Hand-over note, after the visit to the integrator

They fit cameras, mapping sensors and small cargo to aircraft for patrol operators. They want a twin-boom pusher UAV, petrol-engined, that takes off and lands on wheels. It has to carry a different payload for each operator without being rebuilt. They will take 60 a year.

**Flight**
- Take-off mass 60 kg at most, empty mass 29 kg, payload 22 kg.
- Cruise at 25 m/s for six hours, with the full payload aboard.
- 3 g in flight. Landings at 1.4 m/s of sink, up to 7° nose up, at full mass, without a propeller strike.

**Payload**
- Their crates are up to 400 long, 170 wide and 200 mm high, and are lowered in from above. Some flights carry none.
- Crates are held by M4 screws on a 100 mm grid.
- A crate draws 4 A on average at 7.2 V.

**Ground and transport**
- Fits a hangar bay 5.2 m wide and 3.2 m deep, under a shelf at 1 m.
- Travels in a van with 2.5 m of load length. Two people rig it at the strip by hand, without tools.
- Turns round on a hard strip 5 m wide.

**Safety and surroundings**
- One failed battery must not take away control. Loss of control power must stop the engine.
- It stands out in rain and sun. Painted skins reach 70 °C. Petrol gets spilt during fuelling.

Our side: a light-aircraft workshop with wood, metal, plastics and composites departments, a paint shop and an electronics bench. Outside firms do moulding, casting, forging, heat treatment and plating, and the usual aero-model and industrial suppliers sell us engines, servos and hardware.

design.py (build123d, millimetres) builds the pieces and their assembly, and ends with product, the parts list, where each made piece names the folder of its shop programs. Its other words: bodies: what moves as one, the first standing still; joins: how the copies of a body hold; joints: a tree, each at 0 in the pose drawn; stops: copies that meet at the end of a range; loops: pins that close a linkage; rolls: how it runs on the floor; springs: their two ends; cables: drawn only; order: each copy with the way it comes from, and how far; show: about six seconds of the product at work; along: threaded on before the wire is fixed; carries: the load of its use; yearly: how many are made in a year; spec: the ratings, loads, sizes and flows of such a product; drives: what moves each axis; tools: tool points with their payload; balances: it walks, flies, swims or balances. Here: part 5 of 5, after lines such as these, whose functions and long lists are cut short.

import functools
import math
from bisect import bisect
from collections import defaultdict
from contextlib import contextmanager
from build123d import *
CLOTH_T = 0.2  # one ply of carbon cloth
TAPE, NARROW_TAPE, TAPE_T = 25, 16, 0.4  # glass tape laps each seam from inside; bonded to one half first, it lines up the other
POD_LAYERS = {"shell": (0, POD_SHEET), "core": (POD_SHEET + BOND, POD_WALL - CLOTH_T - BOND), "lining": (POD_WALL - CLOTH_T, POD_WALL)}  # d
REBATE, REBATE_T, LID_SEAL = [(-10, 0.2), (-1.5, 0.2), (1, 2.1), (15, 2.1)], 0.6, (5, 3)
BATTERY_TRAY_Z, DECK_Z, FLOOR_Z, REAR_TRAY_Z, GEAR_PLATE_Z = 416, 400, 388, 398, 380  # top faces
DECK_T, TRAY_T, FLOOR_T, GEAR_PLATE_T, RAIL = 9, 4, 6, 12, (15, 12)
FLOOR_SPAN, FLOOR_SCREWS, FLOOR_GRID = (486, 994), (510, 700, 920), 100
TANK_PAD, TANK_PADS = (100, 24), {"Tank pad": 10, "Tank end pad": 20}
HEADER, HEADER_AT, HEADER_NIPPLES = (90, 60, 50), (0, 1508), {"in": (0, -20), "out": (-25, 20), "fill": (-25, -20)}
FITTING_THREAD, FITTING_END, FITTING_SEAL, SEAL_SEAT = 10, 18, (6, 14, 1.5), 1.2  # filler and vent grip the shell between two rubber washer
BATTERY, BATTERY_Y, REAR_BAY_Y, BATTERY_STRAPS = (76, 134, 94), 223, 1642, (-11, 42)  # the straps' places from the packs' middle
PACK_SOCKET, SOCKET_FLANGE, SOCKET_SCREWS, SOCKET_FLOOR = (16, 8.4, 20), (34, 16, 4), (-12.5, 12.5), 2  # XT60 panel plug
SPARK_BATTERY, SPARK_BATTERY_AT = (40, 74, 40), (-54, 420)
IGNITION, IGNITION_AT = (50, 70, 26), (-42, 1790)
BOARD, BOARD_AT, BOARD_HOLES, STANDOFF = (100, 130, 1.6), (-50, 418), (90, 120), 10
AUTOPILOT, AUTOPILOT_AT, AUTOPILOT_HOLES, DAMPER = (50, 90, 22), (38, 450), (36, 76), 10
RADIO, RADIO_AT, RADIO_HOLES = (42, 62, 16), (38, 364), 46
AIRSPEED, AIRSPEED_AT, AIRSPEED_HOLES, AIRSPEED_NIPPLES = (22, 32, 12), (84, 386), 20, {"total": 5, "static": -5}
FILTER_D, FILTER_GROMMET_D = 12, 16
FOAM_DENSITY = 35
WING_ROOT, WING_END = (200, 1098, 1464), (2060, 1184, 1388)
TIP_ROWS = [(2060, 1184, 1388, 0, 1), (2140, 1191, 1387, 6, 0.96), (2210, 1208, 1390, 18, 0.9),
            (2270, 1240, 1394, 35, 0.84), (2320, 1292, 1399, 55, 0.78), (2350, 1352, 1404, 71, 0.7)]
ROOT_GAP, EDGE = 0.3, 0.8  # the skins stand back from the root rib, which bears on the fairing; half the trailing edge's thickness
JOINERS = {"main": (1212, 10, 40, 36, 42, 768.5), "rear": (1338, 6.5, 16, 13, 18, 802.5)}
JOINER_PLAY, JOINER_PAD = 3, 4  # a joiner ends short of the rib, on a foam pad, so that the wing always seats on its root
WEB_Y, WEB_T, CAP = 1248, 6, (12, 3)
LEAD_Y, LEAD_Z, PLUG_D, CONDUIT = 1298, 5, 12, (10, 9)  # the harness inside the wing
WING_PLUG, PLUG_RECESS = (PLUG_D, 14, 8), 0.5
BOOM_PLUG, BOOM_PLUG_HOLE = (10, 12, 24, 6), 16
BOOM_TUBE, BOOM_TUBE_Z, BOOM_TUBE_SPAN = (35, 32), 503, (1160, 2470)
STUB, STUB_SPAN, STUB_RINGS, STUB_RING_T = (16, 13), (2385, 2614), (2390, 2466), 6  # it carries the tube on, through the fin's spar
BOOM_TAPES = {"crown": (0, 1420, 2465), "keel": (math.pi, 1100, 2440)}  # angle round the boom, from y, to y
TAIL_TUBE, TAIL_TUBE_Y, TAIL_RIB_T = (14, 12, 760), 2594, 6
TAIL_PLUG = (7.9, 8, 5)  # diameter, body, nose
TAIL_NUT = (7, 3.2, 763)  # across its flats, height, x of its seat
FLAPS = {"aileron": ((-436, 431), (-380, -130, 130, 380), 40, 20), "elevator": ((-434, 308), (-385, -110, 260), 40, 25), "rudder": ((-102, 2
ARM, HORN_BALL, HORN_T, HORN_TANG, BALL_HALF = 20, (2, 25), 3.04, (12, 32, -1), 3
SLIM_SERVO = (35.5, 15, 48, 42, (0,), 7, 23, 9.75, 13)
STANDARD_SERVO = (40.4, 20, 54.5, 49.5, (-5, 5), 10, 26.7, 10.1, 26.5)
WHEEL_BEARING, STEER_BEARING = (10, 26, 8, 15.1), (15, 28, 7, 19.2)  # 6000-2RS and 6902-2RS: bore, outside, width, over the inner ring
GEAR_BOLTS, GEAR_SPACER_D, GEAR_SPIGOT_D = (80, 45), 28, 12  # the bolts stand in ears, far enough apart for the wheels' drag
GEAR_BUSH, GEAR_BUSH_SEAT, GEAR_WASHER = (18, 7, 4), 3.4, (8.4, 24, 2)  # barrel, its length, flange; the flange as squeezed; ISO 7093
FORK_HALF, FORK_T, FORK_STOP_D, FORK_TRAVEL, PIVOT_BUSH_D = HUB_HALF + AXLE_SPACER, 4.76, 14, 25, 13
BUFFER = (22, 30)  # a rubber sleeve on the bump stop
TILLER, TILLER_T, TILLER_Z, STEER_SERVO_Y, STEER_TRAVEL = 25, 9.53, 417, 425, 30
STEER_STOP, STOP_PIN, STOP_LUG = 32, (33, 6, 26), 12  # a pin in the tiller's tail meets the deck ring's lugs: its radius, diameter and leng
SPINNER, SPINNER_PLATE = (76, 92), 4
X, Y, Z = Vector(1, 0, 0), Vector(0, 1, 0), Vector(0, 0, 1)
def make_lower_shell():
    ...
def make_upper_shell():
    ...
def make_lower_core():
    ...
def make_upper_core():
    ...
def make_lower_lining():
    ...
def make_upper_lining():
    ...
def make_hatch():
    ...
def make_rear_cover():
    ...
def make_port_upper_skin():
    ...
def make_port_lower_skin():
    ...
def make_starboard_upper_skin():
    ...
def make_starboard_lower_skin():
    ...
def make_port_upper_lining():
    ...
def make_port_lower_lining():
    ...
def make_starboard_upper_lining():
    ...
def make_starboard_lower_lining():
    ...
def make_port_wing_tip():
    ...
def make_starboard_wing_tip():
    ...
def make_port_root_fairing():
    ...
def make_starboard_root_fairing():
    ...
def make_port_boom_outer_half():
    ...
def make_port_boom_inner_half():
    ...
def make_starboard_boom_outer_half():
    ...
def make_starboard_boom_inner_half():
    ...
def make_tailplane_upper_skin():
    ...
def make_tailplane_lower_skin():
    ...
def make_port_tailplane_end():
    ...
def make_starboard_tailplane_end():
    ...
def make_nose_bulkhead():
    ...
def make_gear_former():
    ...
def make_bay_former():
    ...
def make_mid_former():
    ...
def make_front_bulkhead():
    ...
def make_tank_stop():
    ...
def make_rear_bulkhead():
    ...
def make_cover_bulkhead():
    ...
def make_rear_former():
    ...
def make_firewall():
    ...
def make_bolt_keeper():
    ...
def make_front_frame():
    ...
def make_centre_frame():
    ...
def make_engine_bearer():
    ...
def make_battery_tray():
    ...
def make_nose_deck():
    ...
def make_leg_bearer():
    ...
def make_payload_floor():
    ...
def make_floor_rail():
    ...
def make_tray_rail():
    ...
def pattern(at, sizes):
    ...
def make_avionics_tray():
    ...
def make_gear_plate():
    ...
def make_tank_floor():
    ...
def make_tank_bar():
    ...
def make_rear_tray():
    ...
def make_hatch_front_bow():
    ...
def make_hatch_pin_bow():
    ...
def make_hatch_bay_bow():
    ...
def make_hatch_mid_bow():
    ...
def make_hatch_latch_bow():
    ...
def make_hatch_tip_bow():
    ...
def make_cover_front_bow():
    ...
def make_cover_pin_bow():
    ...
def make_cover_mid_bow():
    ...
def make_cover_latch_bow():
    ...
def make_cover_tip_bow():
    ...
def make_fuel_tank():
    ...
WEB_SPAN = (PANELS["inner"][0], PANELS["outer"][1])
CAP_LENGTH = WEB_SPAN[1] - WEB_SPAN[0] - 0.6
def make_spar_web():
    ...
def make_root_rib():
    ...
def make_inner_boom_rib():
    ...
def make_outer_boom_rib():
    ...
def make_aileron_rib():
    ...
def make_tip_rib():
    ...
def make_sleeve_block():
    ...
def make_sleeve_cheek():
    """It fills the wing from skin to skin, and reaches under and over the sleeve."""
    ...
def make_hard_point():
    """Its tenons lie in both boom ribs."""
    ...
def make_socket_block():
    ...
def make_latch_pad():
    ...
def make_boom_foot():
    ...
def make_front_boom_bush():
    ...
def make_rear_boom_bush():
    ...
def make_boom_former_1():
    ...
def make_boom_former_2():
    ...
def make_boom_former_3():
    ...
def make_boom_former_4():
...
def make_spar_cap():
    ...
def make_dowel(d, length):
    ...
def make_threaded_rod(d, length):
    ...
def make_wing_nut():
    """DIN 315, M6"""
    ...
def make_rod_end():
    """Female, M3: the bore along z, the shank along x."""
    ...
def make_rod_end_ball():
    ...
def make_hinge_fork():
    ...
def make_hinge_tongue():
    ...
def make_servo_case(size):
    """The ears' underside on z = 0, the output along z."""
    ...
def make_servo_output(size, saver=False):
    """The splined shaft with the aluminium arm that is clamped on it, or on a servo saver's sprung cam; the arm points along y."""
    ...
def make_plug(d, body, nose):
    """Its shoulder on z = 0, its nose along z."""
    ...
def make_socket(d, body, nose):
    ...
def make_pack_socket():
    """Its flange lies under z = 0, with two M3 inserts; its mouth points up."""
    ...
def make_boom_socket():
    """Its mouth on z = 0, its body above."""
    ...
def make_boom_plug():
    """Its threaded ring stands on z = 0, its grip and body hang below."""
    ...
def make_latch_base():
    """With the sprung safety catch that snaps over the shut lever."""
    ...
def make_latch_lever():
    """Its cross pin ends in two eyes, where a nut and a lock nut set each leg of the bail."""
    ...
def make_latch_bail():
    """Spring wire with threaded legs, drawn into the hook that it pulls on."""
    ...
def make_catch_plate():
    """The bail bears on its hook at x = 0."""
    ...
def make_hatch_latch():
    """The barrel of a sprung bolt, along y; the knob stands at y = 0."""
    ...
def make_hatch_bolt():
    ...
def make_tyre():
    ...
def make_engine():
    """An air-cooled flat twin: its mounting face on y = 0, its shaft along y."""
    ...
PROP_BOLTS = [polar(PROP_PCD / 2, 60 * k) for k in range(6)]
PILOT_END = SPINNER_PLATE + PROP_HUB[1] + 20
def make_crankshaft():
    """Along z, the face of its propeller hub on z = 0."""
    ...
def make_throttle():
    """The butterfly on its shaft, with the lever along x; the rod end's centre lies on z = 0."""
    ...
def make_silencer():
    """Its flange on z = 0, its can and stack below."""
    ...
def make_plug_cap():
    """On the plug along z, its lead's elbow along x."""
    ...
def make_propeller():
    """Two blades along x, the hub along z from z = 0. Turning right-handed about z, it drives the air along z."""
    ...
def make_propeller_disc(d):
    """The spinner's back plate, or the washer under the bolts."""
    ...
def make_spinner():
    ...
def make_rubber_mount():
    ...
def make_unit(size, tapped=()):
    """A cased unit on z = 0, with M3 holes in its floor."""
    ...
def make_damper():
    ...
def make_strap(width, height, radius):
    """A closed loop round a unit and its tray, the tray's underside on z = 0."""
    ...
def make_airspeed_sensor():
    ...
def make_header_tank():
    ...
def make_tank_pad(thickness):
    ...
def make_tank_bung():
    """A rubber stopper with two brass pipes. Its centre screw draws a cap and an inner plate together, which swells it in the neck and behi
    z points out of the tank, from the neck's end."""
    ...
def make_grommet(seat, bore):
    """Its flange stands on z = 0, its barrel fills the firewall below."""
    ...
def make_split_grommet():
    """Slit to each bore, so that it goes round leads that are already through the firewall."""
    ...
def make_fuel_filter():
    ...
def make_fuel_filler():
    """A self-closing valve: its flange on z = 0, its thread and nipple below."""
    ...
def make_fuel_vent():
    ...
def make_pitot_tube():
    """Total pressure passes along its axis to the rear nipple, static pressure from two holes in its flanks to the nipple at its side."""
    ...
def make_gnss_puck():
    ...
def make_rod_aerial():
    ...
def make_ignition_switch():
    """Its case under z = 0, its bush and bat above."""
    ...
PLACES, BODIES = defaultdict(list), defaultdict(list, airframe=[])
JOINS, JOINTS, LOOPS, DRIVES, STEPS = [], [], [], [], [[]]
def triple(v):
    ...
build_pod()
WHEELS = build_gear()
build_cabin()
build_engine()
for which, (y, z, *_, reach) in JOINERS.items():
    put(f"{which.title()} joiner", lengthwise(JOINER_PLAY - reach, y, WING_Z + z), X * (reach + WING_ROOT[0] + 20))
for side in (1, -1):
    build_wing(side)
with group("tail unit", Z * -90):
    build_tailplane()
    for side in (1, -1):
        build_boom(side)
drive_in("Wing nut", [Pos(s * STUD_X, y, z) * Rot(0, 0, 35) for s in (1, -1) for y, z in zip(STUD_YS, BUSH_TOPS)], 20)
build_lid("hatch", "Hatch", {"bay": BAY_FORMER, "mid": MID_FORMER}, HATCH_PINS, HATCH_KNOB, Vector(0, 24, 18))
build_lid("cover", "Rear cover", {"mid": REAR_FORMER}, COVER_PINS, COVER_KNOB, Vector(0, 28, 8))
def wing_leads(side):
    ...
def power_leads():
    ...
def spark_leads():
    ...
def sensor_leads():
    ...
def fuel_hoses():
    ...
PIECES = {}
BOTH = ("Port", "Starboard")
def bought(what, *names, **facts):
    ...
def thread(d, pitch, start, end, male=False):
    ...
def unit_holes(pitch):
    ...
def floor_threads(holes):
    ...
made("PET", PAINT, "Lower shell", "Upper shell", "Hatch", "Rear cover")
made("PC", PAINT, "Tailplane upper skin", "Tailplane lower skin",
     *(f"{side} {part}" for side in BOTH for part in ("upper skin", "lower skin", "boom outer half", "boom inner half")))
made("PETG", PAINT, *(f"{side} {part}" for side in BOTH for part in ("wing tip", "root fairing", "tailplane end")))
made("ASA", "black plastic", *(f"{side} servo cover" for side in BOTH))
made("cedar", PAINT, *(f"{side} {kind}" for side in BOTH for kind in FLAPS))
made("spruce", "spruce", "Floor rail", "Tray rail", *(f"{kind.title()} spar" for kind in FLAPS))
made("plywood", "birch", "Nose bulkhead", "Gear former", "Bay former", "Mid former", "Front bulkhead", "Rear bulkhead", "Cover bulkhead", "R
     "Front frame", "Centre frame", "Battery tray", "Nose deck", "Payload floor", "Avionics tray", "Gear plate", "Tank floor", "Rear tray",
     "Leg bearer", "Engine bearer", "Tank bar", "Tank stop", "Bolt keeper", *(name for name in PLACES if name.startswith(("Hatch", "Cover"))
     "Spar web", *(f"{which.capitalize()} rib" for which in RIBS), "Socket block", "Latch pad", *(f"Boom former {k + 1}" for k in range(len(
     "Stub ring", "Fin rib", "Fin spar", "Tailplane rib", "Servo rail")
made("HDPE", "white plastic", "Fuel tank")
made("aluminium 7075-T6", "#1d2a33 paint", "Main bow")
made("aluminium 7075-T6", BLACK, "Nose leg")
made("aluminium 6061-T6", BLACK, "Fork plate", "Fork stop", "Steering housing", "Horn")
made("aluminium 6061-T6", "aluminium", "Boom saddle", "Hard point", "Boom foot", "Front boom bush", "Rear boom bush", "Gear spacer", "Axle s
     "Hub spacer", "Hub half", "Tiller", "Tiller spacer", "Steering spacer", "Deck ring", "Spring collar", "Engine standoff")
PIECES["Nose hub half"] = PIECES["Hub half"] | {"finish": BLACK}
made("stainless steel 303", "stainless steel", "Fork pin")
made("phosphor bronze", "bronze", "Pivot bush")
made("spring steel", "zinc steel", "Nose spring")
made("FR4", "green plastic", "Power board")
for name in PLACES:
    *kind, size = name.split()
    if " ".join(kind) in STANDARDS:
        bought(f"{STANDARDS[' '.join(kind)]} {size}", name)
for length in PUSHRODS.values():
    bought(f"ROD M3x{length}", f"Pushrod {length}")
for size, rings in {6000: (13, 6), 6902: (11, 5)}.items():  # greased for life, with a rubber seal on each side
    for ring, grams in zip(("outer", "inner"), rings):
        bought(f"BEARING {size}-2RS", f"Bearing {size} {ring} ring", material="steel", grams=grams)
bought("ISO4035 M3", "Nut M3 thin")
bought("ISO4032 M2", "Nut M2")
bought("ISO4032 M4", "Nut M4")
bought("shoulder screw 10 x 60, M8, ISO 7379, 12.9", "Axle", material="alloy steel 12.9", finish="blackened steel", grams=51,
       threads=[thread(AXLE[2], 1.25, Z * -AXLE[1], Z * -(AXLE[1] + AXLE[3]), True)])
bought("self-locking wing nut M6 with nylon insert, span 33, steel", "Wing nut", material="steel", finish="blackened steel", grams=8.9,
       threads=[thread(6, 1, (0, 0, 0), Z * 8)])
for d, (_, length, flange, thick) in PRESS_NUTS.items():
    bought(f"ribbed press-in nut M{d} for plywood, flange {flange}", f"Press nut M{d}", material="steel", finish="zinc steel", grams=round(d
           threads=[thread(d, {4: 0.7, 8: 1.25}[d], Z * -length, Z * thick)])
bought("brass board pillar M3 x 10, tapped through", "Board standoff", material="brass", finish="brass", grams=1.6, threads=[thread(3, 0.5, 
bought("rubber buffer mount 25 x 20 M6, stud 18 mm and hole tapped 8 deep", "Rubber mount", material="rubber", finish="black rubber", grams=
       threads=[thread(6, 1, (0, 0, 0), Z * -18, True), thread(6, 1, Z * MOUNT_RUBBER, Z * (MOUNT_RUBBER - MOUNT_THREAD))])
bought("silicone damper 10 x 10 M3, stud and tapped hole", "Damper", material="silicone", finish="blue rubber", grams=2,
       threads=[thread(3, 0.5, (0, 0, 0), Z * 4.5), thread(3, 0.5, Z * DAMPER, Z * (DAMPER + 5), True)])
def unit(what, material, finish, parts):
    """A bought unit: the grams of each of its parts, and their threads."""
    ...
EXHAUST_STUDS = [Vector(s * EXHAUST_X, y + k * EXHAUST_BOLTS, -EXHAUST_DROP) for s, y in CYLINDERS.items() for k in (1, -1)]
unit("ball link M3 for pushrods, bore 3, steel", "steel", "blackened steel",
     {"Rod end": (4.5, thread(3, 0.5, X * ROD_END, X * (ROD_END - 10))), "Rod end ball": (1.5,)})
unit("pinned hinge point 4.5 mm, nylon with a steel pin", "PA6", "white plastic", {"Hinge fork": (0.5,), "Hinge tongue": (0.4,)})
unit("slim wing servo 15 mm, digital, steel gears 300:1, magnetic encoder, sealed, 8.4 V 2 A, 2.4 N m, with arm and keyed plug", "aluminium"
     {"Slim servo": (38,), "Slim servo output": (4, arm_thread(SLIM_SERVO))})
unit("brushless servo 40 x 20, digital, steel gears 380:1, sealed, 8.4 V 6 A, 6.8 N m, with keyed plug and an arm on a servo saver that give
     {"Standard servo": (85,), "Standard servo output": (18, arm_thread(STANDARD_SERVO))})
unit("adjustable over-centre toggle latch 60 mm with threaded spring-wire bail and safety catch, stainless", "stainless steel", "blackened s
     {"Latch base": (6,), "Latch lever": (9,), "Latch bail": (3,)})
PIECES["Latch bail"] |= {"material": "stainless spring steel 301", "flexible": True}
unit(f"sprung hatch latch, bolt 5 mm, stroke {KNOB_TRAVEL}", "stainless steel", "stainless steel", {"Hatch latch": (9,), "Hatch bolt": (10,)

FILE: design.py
unit("aero motor, two-stroke petrol flat twin 120 cc, 9 kW at 7500 rpm, with carburettor and Hall sensor", "aluminium", "aluminium",
     {"Engine": (2200, *(thread(5, 0.8, p, p + Z * 12) for p in EXHAUST_STUDS)),
      "Crankshaft": (480, *(thread(5, 0.8, (*p, 0), (*p, -15)) for p in PROP_BOLTS), thread(5, 0.8, Z * PILOT_END, Z * (PILOT_END - 15))),
      "Throttle": (10, thread(3, 0.5, (ARM, 0, BALL_HALF), (ARM, 0, BALL_HALF + 3)))})
PIECES["Crankshaft"]["material"] = "steel"
PIECES["Boom saddle"]["threads"] = [thread(h["tap"], 1, h["at"], h["at"] + h["along"] * h["tap_depth"]) for h in boom_clamp_holes()]
for name, what, material, finish, *facts in [
    ("Catch plate", "catch plate for the toggle latch, stainless", "stainless steel", "blackened steel", 3),
    ("Plug", "keyed circular plug 12 mm, 7 pins, 4 A a pin", "PA6", "black plastic", 4),
    ("Socket", "keyed circular socket 12 mm, 7 pins, 4 A a pin", "PA6", "black plastic", 4),
    ("Boom socket", "circular panel socket M8 A, 4 pins, 4 A a pin", "brass", "nickel", 5, thread(8, 1, (0, 0, 0), Z * (BOOM_PLUG[3] + 1))),
    ("Boom plug", "circular cable plug M8 A, 4 pins, 4 A a pin, with screw ring", "PA6", "black plastic", 5, thread(8, 1, (0, 0, 0), Z * BOOM_PLUG[3], True)),
    ("Pack socket", "XT60 panel plug, 60 A, with two M3 inserts", "PA6", "yellow plastic", 7, *(thread(3, 0.5, X * x, (x, 0, -SOCKET_FLANGE[2])) for x in SOCKET_SCREWS)),
    ("Tail plug", "keyed circular plug 8 mm, 3 pins, 3 A a pin", "PA6", "black plastic", 1),
    ("Tail socket", "keyed circular socket 8 mm, 3 pins, 3 A a pin", "PA6", "black plastic", 1),
    ("Tyre", "solid foam-rubber tyre 127 x 42", "rubber", "black rubber", 170),
    ("Gear bush", f"top-hat rubber bush {GEAR_SPIGOT_D} x {GEAR_BUSH[0]} x {GEAR_BUSH[1]}, flange {GEAR_SPACER_D} x {GEAR_BUSH[2]}, NBR of 70 Shore A", "rubber NBR", "black rubber", 3.6),
    ("Gear washer", "large washer ISO7093 M8, 24 x 2", "steel", "zinc steel", 6.2),
    ("Buffer", "rubber sleeve 14 x 22 x 30, 70 Shore A", "rubber", "black rubber", 8),
    ("Silencer", "side-mount silencer for a 60 cc cylinder", "aluminium", "aluminium", 150),
    ("Plug cap", "shielded spark plug cap, CM6", "stainless steel", "stainless steel", 22),
    ("Propeller", "pusher propeller 25 x 12, laminated beech", "beech", "#96602a paint", 240),
    ("Spinner back plate", "spinner back plate 76, drilled 6 x 5.2 on PCD 30", "aluminium", "aluminium", 45),
    ("Propeller washer", "propeller washer 44, drilled 6 x 5.2 on PCD 30", "aluminium", "aluminium", 14),
    ("Spinner", "spinner cone 76, spun aluminium", "aluminium", "chrome", 60),
    ("Ignition unit", "twin CDI ignition unit, 6 to 8.4 V, 0.8 A", "aluminium", "aluminium", 190),
    ("Ignition switch", "toggle switch, single pole, 6 A, bush M6 x 0.75", "steel", "chrome", 5, thread(6, 0.75, (0, 0, 0), Z * 8, True)),
    ("Battery", "lithium-ion pack 2S12P of 21700 cells, 7.2 V 54 Ah, with protection board and thermistor, XT60 lead", "PVC", "blue plastic", 1780),
    ("Spark battery", "lithium-ion pack 2S2P, 7.2 V 7 Ah, with protection board and thermistor, XT30 lead", "PVC", "blue plastic", 210),
    ("Autopilot", "autopilot with three IMUs, barometer, 14 PWM outputs and two power inputs, 5 V 0.6 A", "aluminium", "dark grey paint", 95,
     *floor_threads(pattern((0, 0), AUTOPILOT_HOLES))),
    ("Data radio", "telemetry and command radio 900 MHz 1 W, 5 V 1 A", "aluminium", "aluminium", 55, *floor_threads(unit_holes(RADIO_HOLES))),
    ("Airspeed sensor", "differential airspeed sensor with total and static port, CAN, 5 V 20 mA", "ABS", "black plastic", 12, *floor_threads(unit_holes(AIRSPEED_HOLES))),
    ("GNSS antenna", "GNSS receiver and compass puck 66 mm, CAN, 5 V 0.1 A, stud M10 x 1", "ABS", "black plastic", 70, thread(10, 1, (0, 0, 0), Z * -12, True)),
    ("Rod aerial", "rod aerial 900 MHz that unscrews from its bulkhead base, stud M10 x 1", "ABS", "black plastic", 35, thread(10, 1, (0, 0, 0), Z * -12, True)),
    ("Pitot tube", "pitot-static probe 8 mm", "aluminium", "aluminium", 14),
    ("Tank bung", "petrol-proof expanding tank stopper 25 mm with cap, inner plate, centre screw, two brass pipes and weighted pickup", "rubber NBR", "black rubber", 40),
    ("Header tank", "air-trap header tank 250 ml for petrol, with three nipples: inlet at its roof, felt pickup in its middle, fill tube to its floor", "HDPE", "white plastic", 55),
    *((name, f"self-adhesive closed-cell NBR foam pad {TANK_PAD[0]} x {TANK_PAD[1]} x {thick}", "foam", "black rubber", round(0.35 * thick)) for name, thick in TANK_PADS.items()),
    *((f"{which.title()} joiner pad", f"self-adhesive closed-cell EPDM foam disc {d} x {JOINER_PAD}", "foam", "black rubber", round(d * d / 2000, 1)) for which, (_, _, d, *_) in JOINERS.items()),
    *((name, f"self-adhesive closed-cell EPDM foam tape {LID_SEAL[0]} x {LID_SEAL[1]}, {length} long", "foam", "black rubber", round(length / 450))
      for name, length in (("Hatch seal", 2100), ("Cover seal", 1060))),
    ("Split grommet", "split silicone cable-entry grommet for a 44 mm hole, two cables of 6 mm and one of 3 mm", "silicone", "black rubber", 18),
    ("Filter grommet", "push-in grommet for a 16 mm hole, bore 11.6, petrol-proof", "rubber NBR", "black rubber", 2),
    ("Fuel filter", "in-line fuel filter 12 mm for 3 mm hose", "aluminium", "aluminium", 8),
    ("Fuel vent", "bulkhead vent nipple for 3 mm hose, bush M6 x 0.75", "aluminium", "aluminium", 2, thread(6, 0.75, (0, 0, 0), Z * -FITTING_THREAD, True)),
    ("Fuel filler", "self-closing fuel filler valve, bush M6 x 0.75", "aluminium", "aluminium", 3, thread(6, 0.75, (0, 0, 0), Z * -FITTING_THREAD, True)),
    ("Sealing washer", "flat sealing washer {} x {} x {}, NBR".format(*FITTING_SEAL), "rubber NBR", "black rubber", 0.2),
]:
    unit(what, material, finish, {name: facts})
# Straps: width, height and corner of what they go round
STRAPS = {"Header strap": (HEADER[0], HEADER[2] + TRAY_T, 2), "Battery strap": (2 * BATTERY[0] + 1, BATTERY[2] + TRAY_T, 2),
          "Spark battery strap": (SPARK_BATTERY[0], SPARK_BATTERY[2] + DECK_T, 2), "Ignition strap": (IGNITION[0], IGNITION[2] + TRAY_T, 2)}
for name, (width, height, _) in STRAPS.items():
    bought(f"hook-and-loop strap 20 x {round(2 * (width + height) + 100, -2):.0f}", name,
           material="webbing", finish="black fabric", grams=round((width + height) / 30), flexible=True)
PIECES["Rear bay strap"] = PIECES["Battery strap"]  # while the bay is empty it is drawn flat over the tray; its doubled end is left out
# Carbon tubes: bore, outside, length
TUBES = {"Boom tube": (*BOOM_TUBE[::-1], BOOM_TUBE_SPAN[1] - BOOM_TUBE_SPAN[0]), "Boom stub": (*STUB[::-1], STUB_SPAN[1] - STUB_SPAN[0]),
         "Tailplane tube": (TAIL_TUBE[1], TAIL_TUBE[0], 2 * TAIL_TUBE[2])}

for which, (_, _, d, bore, sleeve, reach) in JOINERS.items():
    TUBES |= {f"{which.title()} joiner": (bore, d, 2 * (reach - JOINER_PLAY)),
              f"Pod {which} sleeve": (d + 0.2, sleeve, 2 * WING_ROOT[0]),
              f"Wing {which} sleeve": (d + 0.2, sleeve, reach - WING_ROOT[0] - ROOT_GAP)}
CARBON = {"material": "carbon fibre", "finish": "#1b1b1d plastic"}
for name, (bore, d, length) in TUBES.items():
    bought(f"{'45-degree braided' if 'sleeve' in name else 'roll-wrapped'} carbon fibre tube {d} x {bore:g}, {length:.0f} long", name, **CARBON, grams=round(1.55e-3 * math.pi / 4 * (d * d - bore * bore) * length))
bought(f"pultruded carbon fibre strip {CAP[0]} x {CAP[1]}, {CAP_LENGTH:.0f} long", "Spar cap", **CARBON, grams=round(1.55e-3 * CAP[0] * CAP[1] * CAP_LENGTH))
for which, (start, end) in CONDUITS.items():
    bought(f"PVC tube {CONDUIT[0]} x {CONDUIT[1]}, {end - start:.0f} long", f"{which.title()} conduit", material="PVC", finish="white plastic", grams=round(0.021 * (end - start)))
# Glass tape, wetted with black resin as it is laid: width, thickness, length
TAPES = {**{f"{side} {part} tape": (TAPE, TAPE_T, end - start) for side in BOTH for part, (start, end) in (("pod", POD_TAPE_SPAN), ("wing", WEB_SPAN))},
         **{f"{which.title()} tape": (NARROW_TAPE, TAPE_T, end - start) for which, (_, start, end) in BOOM_TAPES.items()},
         "Tailplane tape": (TAPE, TAPE_T, 2 * TAIL_INSIDE), "Fin tape": (TAPE, TAPE_T, 310), "Hatch rebate": (TAPE, REBATE_T, 2150), "Cover rebate": (TAPE, REBATE_T, 1130)}
for name, (width, thick, length) in TAPES.items():
    bought(f"woven glass tape {width} wide, {round(thick / 0.2)} plies, {round(length, -1):.0f} long", name, material="glass fibre", finish="#1b1b1d plastic",
           grams=round(1.7e-3 * width * thick * length))
CLOTH_AREAS = {"upper": 0.54, "lower": 0.52}  # square metres
for side in BOTH:
    for face, area in CLOTH_AREAS.items():
        bought(f"woven carbon fibre cloth 200 g/m2, cut at 45 degrees, {area} m2", f"{side} {face} lining", **CARBON, grams=round(1550 * CLOTH_T * area))
POD_AREAS = {"Lower": 0.83, "Upper": 0.69}  # square metres
CORE_T, CORE_DENSITY, CORE_RESIN = POD_LAYERS["core"][1] - POD_LAYERS["core"][0], 75, 130  # grams a litre; grams a square metre in its two bond lines and its filled edges
for half, area in POD_AREAS.items():
    bought(f"rigid PMI core sheet {CORE_T:.1f} thick, {CORE_DENSITY} g a litre, {area} m2", f"{half} core", material="polymethacrylimide", finish="#e6d9a8 plastic",
           grams=round((CORE_DENSITY * CORE_T + CORE_RESIN) * area))
    bought(f"woven carbon fibre cloth 200 g/m2, {area} m2", f"{half} lining", **CARBON, grams=round(1550 * CLOTH_T * area))
FOAM_LITRES = {**{f"{side} {panel} foam": litres for side in BOTH for panel, litres in (("inner", 5), ("middle", 3), ("outer", 4.1))}, "Tailplane foam": 2.5}
OVERPOUR = 1.5  # what rises over the ribs is sanded off
for name, litres in FOAM_LITRES.items():
    bought(f"two-part polyurethane resin for rigid foam of {FOAM_DENSITY} g a litre, {OVERPOUR * litres:.1f} litres as risen", name, material="polyurethane resin", finish="#e6d9a8 plastic",
           grams=round(FOAM_DENSITY * litres))


def controls(stick):
    """Every surface and the nose wheel at that share of their travel."""
    sense = {"aileron": (1, -1), "elevator": (-1, -1), "rudder": (-1, 1)}
    return {"steering": STEER_TRAVEL * stick, **{f"{side.lower()} {kind}": s * stick * FLAPS[kind][3] for kind in FLAPS for side, s in zip(BOTH, sense[kind])}}


def copies(piece, name):
    return [at * piece for at in PLACES[name]]


if __name__ == "__main__":
    assembly = Compound(children=[
        *copies(make_lower_shell(), "Lower shell"),  # Lower shell
        *copies(make_lower_core(), "Lower core"),  # Lower core
        *copies(make_lower_lining(), "Lower lining"),  # Lower lining
        *copies(make_rod_aerial(), "Rod aerial"),  # Rod aerial
        *copies(make_nut(10, 16, 5), "Nut M10x1"),  # Nut M10x1
        *copies(make_ring(*FITTING_SEAL), "Sealing washer"),  # Sealing washer
        *copies(make_fuel_filler(), "Fuel filler"),  # Fuel filler
        *copies(make_nut(6, 10, 3), "Nut M6x0.75"),  # Nut M6x0.75
        *copies(make_fuel_vent(), "Fuel vent"),  # Fuel vent
        *copies(make_ignition_switch(), "Ignition switch"),  # Ignition switch
        *copies(make_front_bulkhead(), "Front bulkhead"),  # Front bulkhead
        *copies(make_bolt_keeper(), "Bolt keeper"),  # Bolt keeper
        *copies(make_gear_plate(), "Gear plate"),  # Gear plate
        *copies(make_press_nut(8), "Press nut M8"),  # Press nut M8
        *copies(make_centre_frame(), "Centre frame"),  # Centre frame
        *copies(make_tank_bar(), "Tank bar"),  # Tank bar
        *copies(make_tank_pad(TANK_PADS["Tank pad"]), "Tank pad"),  # Tank pad
        *copies(make_tank_pad(TANK_PADS["Tank end pad"]), "Tank end pad"),  # Tank end pad
        *copies(make_tank_floor(), "Tank floor"),  # Tank floor
        *copies(make_rear_bulkhead(), "Rear bulkhead"),  # Rear bulkhead
        *copies(make_front_frame(), "Front frame"),  # Front frame
        *copies(make_bay_former(), "Bay former"),  # Bay former
        *copies(make_mid_former(), "Mid former"),  # Mid former
        *copies(make_nose_deck(), "Nose deck"),  # Nose deck
        *copies(make_steering_housing(), "Steering housing"),  # Steering housing
        *copies(make_outer_ring(STEER_BEARING), "Bearing 6902 outer ring"),  # Bearing 6902 outer ring
        *copies(make_inner_ring(STEER_BEARING), "Bearing 6902 inner ring"),  # Bearing 6902 inner ring
        *copies(make_steering_spacer(), "Steering spacer"),  # Steering spacer
        *copies(make_deck_ring(), "Deck ring"),  # Deck ring
        *copies(make_leg_bearer(), "Leg bearer"),  # Leg bearer
        *copies(make_cap_screw(4, 20), "Screw M4x20"),  # Screw M4x20
        *copies(make_servo_case(STANDARD_SERVO), "Standard servo"),  # Standard servo
        *copies(make_servo_output(STANDARD_SERVO, saver=True), "Standard servo output"),  # Standard servo output
        *copies(make_tapping_screw(2.9, 9.5), "Tapping screw 2.9x9.5"),  # Tapping screw 2.9x9.5
        *copies(make_gear_former(), "Gear former"),  # Gear former
        *copies(make_battery_tray(), "Battery tray"),  # Battery tray
        *copies(make_nose_bulkhead(), "Nose bulkhead"),  # Nose bulkhead
        *copies(make_floor_rail(), "Floor rail"),  # Floor rail
        *copies(make_tray_rail(), "Tray rail"),  # Tray rail
        *copies(make_cover_bulkhead(), "Cover bulkhead"),  # Cover bulkhead
        *copies(make_rear_tray(), "Rear tray"),  # Rear tray
        *copies(make_strap(STRAPS["Battery strap"][0], TRAY_T + 0.3, 0.5), "Rear bay strap"),  # Rear bay strap
        *copies(make_engine_bearer(), "Engine bearer"),  # Engine bearer
        *copies(make_pack_socket(), "Pack socket"),  # Pack socket
        *copies(make_servo_case(SLIM_SERVO), "Slim servo"),  # Slim servo
        *copies(make_servo_output(SLIM_SERVO), "Slim servo output"),  # Slim servo output
        *copies(make_cap_screw(2, 10), "Screw M2x10"),  # Screw M2x10
        *copies(make_nut(2, 4, 1.6), "Nut M2"),  # Nut M2
        *copies(make_unit(IGNITION), "Ignition unit"),  # Ignition unit
        *copies(make_strap(*STRAPS["Ignition strap"]), "Ignition strap"),  # Ignition strap
        *copies(make_header_tank(), "Header tank"),  # Header tank
        *copies(make_strap(*STRAPS["Header strap"]), "Header strap"),  # Header strap
        *copies(make_rear_former(), "Rear former"),  # Rear former
        *copies(make_firewall(), "Firewall"),  # Firewall
        *copies(make_rubber_mount(), "Rubber mount"),  # Rubber mount
        *copies(make_ring(6.4, 12, 1.6), "Washer M6"),  # Washer M6
        *copies(make_nut(6, 10, 5.2, 1.8), "Lock nut M6"),  # Lock nut M6
        *copies(make_grommet(FILTER_GROMMET_D, FILTER_D - 0.4), "Filter grommet"),  # Filter grommet
        *copies(make_fuel_filter(), "Fuel filter"),  # Fuel filter
        *copies(make_port_pod_tape(), "Port pod tape"),  # Port pod tape
        *copies(make_starboard_pod_tape(), "Starboard pod tape"),  # Starboard pod tape
        *copies(make_upper_shell(), "Upper shell"),  # Upper shell
        *copies(make_upper_core(), "Upper core"),  # Upper core
        *copies(make_upper_lining(), "Upper lining"),  # Upper lining
        *copies(make_hatch_rebate(), "Hatch rebate"),  # Hatch rebate
        *copies(make_hatch_seal(), "Hatch seal"),  # Hatch seal
        *copies(make_cover_rebate(), "Cover rebate"),  # Cover rebate
        *copies(make_cover_seal(), "Cover seal"),  # Cover seal
        *copies(make_gnss_puck(), "GNSS antenna"),  # GNSS antenna
        *copies(make_pitot_tube(), "Pitot tube"),  # Pitot tube
        *copies(make_ring(*TUBES["Pod main sleeve"]), "Pod main sleeve"),  # Pod main sleeve
        *copies(make_ring(*TUBES["Pod rear sleeve"]), "Pod rear sleeve"),  # Pod rear sleeve
        *copies(make_port_root_fairing(), "Port root fairing"),  # Port root fairing
        *copies(make_socket(*WING_PLUG), "Socket"),  # Socket
        *copies(make_catch_plate(), "Catch plate"),  # Catch plate
        *copies(make_starboard_root_fairing(), "Starboard root fairing"),  # Starboard root fairing
        *copies(make_nose_leg(), "Nose leg"),  # Nose leg
        *copies(make_pivot_bush(), "Pivot bush"),  # Pivot bush
        *copies(make_fork_plate(), "Fork plate"),  # Fork plate
        *copies(make_fork_pin(), "Fork pin"),  # Fork pin
        *copies(make_fork_stop(), "Fork stop"),  # Fork stop
        *copies(make_ring(FORK_STOP_D + 0.1, *BUFFER), "Buffer"),  # Buffer
        *copies(make_button_screw(5, 12), "Button screw M5x12"),  # Button screw M5x12
        *copies(make_nose_spring(), "Nose spring"),  # Nose spring
        *copies(make_axle_spacer(), "Axle spacer"),  # Axle spacer
        *copies(make_hub_half(), "Nose hub half"),  # Nose hub half
        *copies(make_hub_half(), "Hub half"),  # Hub half
        *copies(make_outer_ring(WHEEL_BEARING), "Bearing 6000 outer ring"),  # Bearing 6000 outer ring
        *copies(make_inner_ring(WHEEL_BEARING), "Bearing 6000 inner ring"),  # Bearing 6000 inner ring
        *copies(make_tyre(), "Tyre"),  # Tyre
        *copies(make_hub_spacer(), "Hub spacer"),  # Hub spacer
        *copies(make_button_screw(3, 25), "Button screw M3x25"),  # Button screw M3x25
        *copies(make_axle(), "Axle"),  # Axle
        *copies(make_ring(10.5, 20, 2), "Washer M10"),  # Washer M10
        *copies(make_nut(8, 13, 6.8, 2.4), "Lock nut M8"),  # Lock nut M8
        *copies(make_spring_collar(), "Spring collar"),  # Spring collar
        *copies(make_nut(4, 7, 3.2, 1.8), "Lock nut M4"),  # Lock nut M4
        *copies(make_tiller_spacer(), "Tiller spacer"),  # Tiller spacer
        *copies(make_tiller(), "Tiller"),  # Tiller
        *copies(make_dowel(*STOP_PIN[1:]), "Dowel 6x26"),  # Dowel 6x26
        *copies(make_cap_screw(4, 35), "Screw M4x35"),  # Screw M4x35
        *copies(make_threaded_rod(3, 65), "Pushrod 65"),  # Pushrod 65
        *copies(make_nut(3, 5.5, 1.5), "Nut M3 thin"),  # Nut M3 thin
        *copies(make_rod_end(), "Rod end"),  # Rod end
        *copies(make_rod_end_ball(), "Rod end ball"),  # Rod end ball
        *copies(make_cap_screw(3, 10), "Screw M3x10"),  # Screw M3x10
        *copies(make_gear_spacer(), "Gear spacer"),  # Gear spacer
        *copies(make_main_bow(), "Main bow"),  # Main bow
        *copies(make_gear_bush(), "Gear bush"),  # Gear bush
        *copies(make_ring(*GEAR_WASHER), "Gear washer"),  # Gear washer
        *copies(make_cap_screw(8, 55), "Screw M8x55"),  # Screw M8x55
        *copies(make_axle_washer(), "Axle washer"),  # Axle washer
        *copies(make_fuel_tank(), "Fuel tank"),  # Fuel tank
        *copies(make_tank_bung(), "Tank bung"),  # Tank bung
        *copies(make_tank_stop(), "Tank stop"),  # Tank stop
        *copies(make_tapping_screw(2.9, 16), "Tapping screw 2.9x16"),  # Tapping screw 2.9x16
        *copies(make_payload_floor(), "Payload floor"),  # Payload floor
        *copies(make_press_nut(4), "Press nut M4"),  # Press nut M4
        *copies(make_unit(SPARK_BATTERY), "Spark battery"),  # Spark battery
        *copies(make_strap(*STRAPS["Spark battery strap"]), "Spark battery strap"),  # Spark battery strap
        *copies(make_avionics_tray(), "Avionics tray"),  # Avionics tray
        *copies(make_nut(3, 5.5, STANDOFF), "Board standoff"),  # Board standoff
        *copies(make_unit(AUTOPILOT, pattern((0, 0), AUTOPILOT_HOLES)), "Autopilot"),  # Autopilot
        *copies(make_damper(), "Damper"),  # Damper
        *copies(make_unit(RADIO, unit_holes(RADIO_HOLES)), "Data radio"),  # Data radio
        *copies(make_airspeed_sensor(), "Airspeed sensor"),  # Airspeed sensor
        *copies(make_cap_screw(3, 8), "Screw M3x8"),  # Screw M3x8
        *copies(make_power_board(), "Power board"),  # Power board
        *copies(make_cap_screw(3, 6), "Screw M3x6"),  # Screw M3x6
        *copies(make_tapping_screw(2.9, 13), "Tapping screw 2.9x13"),  # Tapping screw 2.9x13
        *copies(make_unit(BATTERY), "Battery"),  # Battery
        *copies(make_strap(*STRAPS["Battery strap"]), "Battery strap"),  # Battery strap
        *copies(make_threaded_rod(3, 200), "Pushrod 200"),  # Pushrod 200
        *copies(make_split_grommet(), "Split grommet"),  # Split grommet
        *copies(make_engine_standoff(), "Engine standoff"),  # Engine standoff
        *copies(make_engine(), "Engine"),  # Engine
        *copies(make_crankshaft(), "Crankshaft"),  # Crankshaft
        *copies(make_throttle(), "Throttle"),  # Throttle
        *copies(make_cap_screw(6, 35), "Screw M6x35"),  # Screw M6x35
        *copies(make_silencer(), "Silencer"),  # Silencer
        *copies(make_cap_screw(5, 70), "Screw M5x70"),  # Screw M5x70
        *copies(make_plug_cap(), "Plug cap"),  # Plug cap
        *copies(make_propeller_disc(SPINNER[0]), "Spinner back plate"),  # Spinner back plate
        *copies(make_propeller(), "Propeller"),  # Propeller
        *copies(make_propeller_disc(44), "Propeller washer"),  # Propeller washer
        *copies(make_cap_screw(5, 45), "Screw M5x45"),  # Screw M5x45
        *copies(make_spinner(), "Spinner"),  # Spinner
        *copies(make_cap_screw(5, 40), "Screw M5x40"),  # Screw M5x40
        *copies(make_ring(*TUBES["Main joiner"]), "Main joiner"),  # Main joiner
        *copies(make_ring(*TUBES["Rear joiner"]), "Rear joiner"),  # Rear joiner
        *copies(make_port_lower_skin(), "Port lower skin"),  # Port lower skin
        *copies(make_port_lower_lining(), "Port lower lining"),  # Port lower lining
        *copies(make_servo_rail(), "Servo rail"),  # Servo rail
        *copies(make_plug(*WING_PLUG), "Plug"),  # Plug
        *copies(make_spar_web(), "Spar web"),  # Spar web
        *copies(make_root_rib(), "Root rib"),  # Root rib
        *copies(make_inner_boom_rib(), "Inner boom rib"),  # Inner boom rib
        *copies(make_outer_boom_rib(), "Outer boom rib"),  # Outer boom rib
        *copies(make_aileron_rib(), "Aileron rib"),  # Aileron rib
        *copies(make_tip_rib(), "Tip rib"),  # Tip rib
        *copies(make_sleeve_block(), "Sleeve block"),  # Sleeve block
        *copies(make_sleeve_cheek(), "Sleeve cheek"),  # Sleeve cheek
        *copies(make_spar_cap(), "Spar cap"),  # Spar cap
        *copies(make_joiner_pad("main"), "Main joiner pad"),  # Main joiner pad
        *copies(make_joiner_pad("rear"), "Rear joiner pad"),  # Rear joiner pad
        *copies(make_ring(*TUBES["Wing main sleeve"]), "Wing main sleeve"),  # Wing main sleeve
        *copies(make_ring(*TUBES["Wing rear sleeve"]), "Wing rear sleeve"),  # Wing rear sleeve
        *copies(make_hard_point(), "Hard point"),  # Hard point
        *copies(make_socket_block(), "Socket block"),  # Socket block
        *copies(make_conduit("outer"), "Outer conduit"),  # Outer conduit
        *copies(make_conduit("inner"), "Inner conduit"),  # Inner conduit
        *copies(make_boom_socket(), "Boom socket"),  # Boom socket
        *copies(make_port_wing_tape(), "Port wing tape"),  # Port wing tape
        *copies(make_aileron_spar(), "Aileron spar"),  # Aileron spar
        *copies(make_port_upper_skin(), "Port upper skin"),  # Port upper skin
        *copies(make_port_upper_lining(), "Port upper lining"),  # Port upper lining
        *copies(make_latch_pad(), "Latch pad"),  # Latch pad
        *copies(make_port_inner_foam(), "Port inner foam"),  # Port inner foam
        *copies(make_port_middle_foam(), "Port middle foam"),  # Port middle foam
        *copies(make_port_outer_foam(), "Port outer foam"),  # Port outer foam
        *copies(make_boom_foot(), "Boom foot"),  # Boom foot
        *copies(make_front_boom_bush(), "Front boom bush"),  # Front boom bush
        *copies(make_rear_boom_bush(), "Rear boom bush"),  # Rear boom bush
        *copies(make_dowel(6, 30), "Dowel 6x30"),  # Dowel 6x30
        *copies(make_port_wing_tip(), "Port wing tip"),  # Port wing tip
        *copies(make_port_aileron(), "Port aileron"),  # Port aileron
        *copies(make_horn(), "Horn"),  # Horn
        *copies(make_hinge_fork(), "Hinge fork"),  # Hinge fork
        *copies(make_hinge_tongue(), "Hinge tongue"),  # Hinge tongue
        *copies(make_port_servo_cover(), "Port servo cover"),  # Port servo cover
        *copies(make_tapping_screw(2.2, 9.5), "Tapping screw 2.2x9.5"),  # Tapping screw 2.2x9.5
        *copies(make_threaded_rod(3, 25), "Pushrod 25"),  # Pushrod 25
        *copies(make_cap_screw(3, 14), "Screw M3x14"),  # Screw M3x14
        *copies(make_nut(3, 5.5, 2.4, 1.6), "Lock nut M3"),  # Lock nut M3
        *copies(make_latch_base(), "Latch base"),  # Latch base
        *copies(make_latch_lever(), "Latch lever"),  # Latch lever
        *copies(make_latch_bail(), "Latch bail"),  # Latch bail
        *copies(make_boom_plug(), "Boom plug"),  # Boom plug
        *copies(make_starboard_lower_skin(), "Starboard lower skin"),  # Starboard lower skin
        *copies(make_starboard_lower_lining(), "Starboard lower lining"),  # Starboard lower lining
        *copies(make_starboard_wing_tape(), "Starboard wing tape"),  # Starboard wing tape
        *copies(make_starboard_upper_skin(), "Starboard upper skin"),  # Starboard upper skin
        *copies(make_starboard_upper_lining(), "Starboard upper lining"),  # Starboard upper lining
        *copies(make_starboard_inner_foam(), "Starboard inner foam"),  # Starboard inner foam
        *copies(make_starboard_middle_foam(), "Starboard middle foam"),  # Starboard middle foam
        *copies(make_starboard_outer_foam(), "Starboard outer foam"),  # Starboard outer foam
        *copies(make_starboard_wing_tip(), "Starboard wing tip"),  # Starboard wing tip
        *copies(make_starboard_aileron(), "Starboard aileron"),  # Starboard aileron
        *copies(make_starboard_servo_cover(), "Starboard servo cover"),  # Starboard servo cover
        *copies(make_tailplane_lower_skin(), "Tailplane lower skin"),  # Tailplane lower skin
        *copies(make_ring(*TUBES["Tailplane tube"]), "Tailplane tube"),  # Tailplane tube
        *copies(make_tailplane_rib(), "Tailplane rib"),  # Tailplane rib
        *copies(make_conduit("tail"), "Tail conduit"),  # Tail conduit
        *copies(make_tailplane_tape(), "Tailplane tape"),  # Tailplane tape
        *copies(make_elevator_spar(), "Elevator spar"),  # Elevator spar
        *copies(make_tailplane_upper_skin(), "Tailplane upper skin"),  # Tailplane upper skin
        *copies(make_tailplane_foam(), "Tailplane foam"),  # Tailplane foam
        *copies(make_port_tailplane_end(), "Port tailplane end"),  # Port tailplane end
        *copies(make_nut(4, *TAIL_NUT[:2]), "Nut M4"),  # Nut M4
        *copies(make_plug(*TAIL_PLUG), "Tail plug"),  # Tail plug
        *copies(make_port_elevator(), "Port elevator"),  # Port elevator
        *copies(make_starboard_tailplane_end(), "Starboard tailplane end"),  # Starboard tailplane end
        *copies(make_starboard_elevator(), "Starboard elevator"),  # Starboard elevator
        *copies(make_port_boom_inner_half(), "Port boom inner half"),  # Port boom inner half
        *copies(make_fin_tape(), "Fin tape"),  # Fin tape
        *copies(make_ring(*TUBES["Boom tube"]), "Boom tube"),  # Boom tube
        *copies(make_boom_saddle(), "Boom saddle"),  # Boom saddle
        *copies(make_boom_former_1(), "Boom former 1"),  # Boom former 1
        *copies(make_boom_former_2(), "Boom former 2"),  # Boom former 2
        *copies(make_boom_former_3(), "Boom former 3"),  # Boom former 3
        *copies(make_boom_former_4(), "Boom former 4"),  # Boom former 4
        *copies(make_ring(*TUBES["Boom stub"]), "Boom stub"),  # Boom stub
        *copies(make_stub_ring(), "Stub ring"),  # Stub ring
        *copies(make_fin_spar(), "Fin spar"),  # Fin spar
        *copies(make_fin_rib(), "Fin rib"),  # Fin rib
        *copies(make_crown_tape(), "Crown tape"),  # Crown tape
        *copies(make_keel_tape(), "Keel tape"),  # Keel tape
        *copies(make_rudder_spar(), "Rudder spar"),  # Rudder spar
        *copies(make_port_boom_outer_half(), "Port boom outer half"),  # Port boom outer half
        *copies(make_socket(*TAIL_PLUG), "Tail socket"),  # Tail socket
        *copies(make_threaded_rod(6, 80), "Stud M6x80"),  # Stud M6x80
        *copies(make_threaded_rod(6, 65), "Stud M6x65"),  # Stud M6x65
        *copies(make_port_rudder(), "Port rudder"),  # Port rudder
        *copies(make_threaded_rod(3, 40), "Pushrod 40"),  # Pushrod 40
        *copies(make_button_screw(4, 35), "Button screw M4x35"),  # Button screw M4x35
        *copies(make_starboard_boom_inner_half(), "Starboard boom inner half"),  # Starboard boom inner half
        *copies(make_starboard_boom_outer_half(), "Starboard boom outer half"),  # Starboard boom outer half
        *copies(make_starboard_rudder(), "Starboard rudder"),  # Starboard rudder
        *copies(make_wing_nut(), "Wing nut"),  # Wing nut
        *copies(make_hatch(), "Hatch"),  # Hatch
        *copies(make_hatch_front_bow(), "Hatch front bow"),  # Hatch front bow
        *copies(make_hatch_pin_bow(), "Hatch pin bow"),  # Hatch pin bow
        *copies(make_hatch_bay_bow(), "Hatch bay bow"),  # Hatch bay bow
        *copies(make_hatch_mid_bow(), "Hatch mid bow"),  # Hatch mid bow
        *copies(make_dowel(6, 60), "Dowel 6x60"),  # Dowel 6x60
        *copies(make_hatch_latch_bow(), "Hatch latch bow"),  # Hatch latch bow
        *copies(make_hatch_latch(), "Hatch latch"),  # Hatch latch
        *copies(make_hatch_bolt(), "Hatch bolt"),  # Hatch bolt
        *copies(make_hatch_tip_bow(), "Hatch tip bow"),  # Hatch tip bow
        *copies(make_rear_cover(), "Rear cover"),  # Rear cover
        *copies(make_cover_front_bow(), "Cover front bow"),  # Cover front bow
        *copies(make_cover_pin_bow(), "Cover pin bow"),  # Cover pin bow
        *copies(make_cover_mid_bow(), "Cover mid bow"),  # Cover mid bow
        *copies(make_cover_latch_bow(), "Cover latch bow"),  # Cover latch bow
        *copies(make_cover_tip_bow(), "Cover tip bow"),  # Cover tip bow
    ])

product = {
    "name": "Twin-boom pusher UAV",
    "yearly": 60,

    "pieces": PIECES,
    "bodies": dict(BODIES),
    # "glue" is filled epoxy on wood, carbon and metal, and a tough polyurethane, which gives with heat and beds the frames, on the formed shells.
    "joins": JOINS,
    # The travel of surfaces and throttle is set in the autopilot, and that of the steering 2 degrees short of its stops.
    # A hatch bolt is held shut by the spring inside its bought barrel
    "joints": sorted(JOINTS, key=lambda joint: {"airframe": 0, "rocker": 2}.get(joint["on"], 1)),
    "loops": LOOPS,
    "stops": [*({"joint": "rocker", "at": at, "between": [stop, "Nose leg-1"]} for at, stop in ((0, "Fork stop-1"), (FORK_TRAVEL, "Buffer-1"))),
              *({"joint": "steering", "at": s * STEER_STOP, "between": ["Dowel 6x26-1", "Deck ring-1"]} for s in (1, -1))],
    "springs": [{"copy": "Nose spring-1", "from": ["rocker", triple(SPRING_START)], "to": ["steering", triple(SPRING_START + SPRING_WAY * SPRING_FITTED)]}],
    "rolls": {"along": [0, -1, 0], "wheels": WHEELS},
    "balances": True,
    # The servos' torques are those at 7 V, through arms of 20 on horns and tiller of 25. The engine is started by a hand-held starter on its spinner
    "drives": DRIVES,
    "tools": [{"on": "Payload floor-1", "at": [0, sum(FLOOR_SPAN) / 2, FLOOR_Z], "payload_kg": 22}],
    "carries": [{"on": ["Payload floor-1"], "newtons": 216}],
    # Servo rail: two 2S packs, 7.2 V, each through its own ideal diode on the power board (0.5 W at 14 A); 3 A in flight, 20 A with all eight servos stalled.
    #   Packs in the rear bay reach the same two inputs through the bay's sockets and their leads.
    #   Every servo lead leaves the board through a self-resetting fuse: 5 A for each wing and for the steering, 2 A for the throttle.
    #   Each wing plug carries the rail and three signals: aileron, then through the boom plug rudder and elevator. Steering and throttle have plugs of their own.
    #   Each servo holds its own driver and encoder, and takes its pulse from the autopilot through the board.
    # Avionics rails: 5 V 2 A from each of two regulators, one on each pack ahead of its diode, which hold down to 5.5 V. Each feeds one of the autopilot's
    #   two inputs, and through it the GNSS puck, the airspeed sensor and the radio with its aerial: 1.7 A in all.
    # Payload rail: 7.2 V through a 10 A fuse, on an XT30 outlet.
    # Spark rail: its own 2S pack, 0.8 A, through the board's normally open opto switch and the hand switch in series to the ignition unit,
    #   which reads the Hall sensor and fires both plugs. Either switch, or the loss of control power, stops the engine.
    #   The pack's plug is an XT30 and the ignition's a JST XH, so that neither fits the other's socket and the switch can't be bypassed.
    # Each hose is wired on its nipples, and the leads are laced to the frames; wire and lacing are left out
    "cables": [*wing_leads(1), *wing_leads(-1), *power_leads(), *spark_leads(), *sensor_leads(), *fuel_hoses()],
    "order": STEPS[0],
    "show": [{"move": controls(1), "seconds": 1},
             {"move": controls(-1), "seconds": 1.2},
             {"move": {**controls(0), "throttle": 30, "propeller": 540}, "seconds": 1},
             {"move": {"throttle": -37, "propeller": 2340, "roll": 400, "rocker": 12}, "seconds": 1.4, "steady": True},
             {"move": {"propeller": 5400, "roll": 1500, "rocker": 0, "port elevator": -15, "starboard elevator": -15}, "seconds": 1.6, "steady": True}],
    "spec": {"size": [2 * TIP_ROWS[-1][0], None, None], "grams": 29000, "volts": 7.2},
}
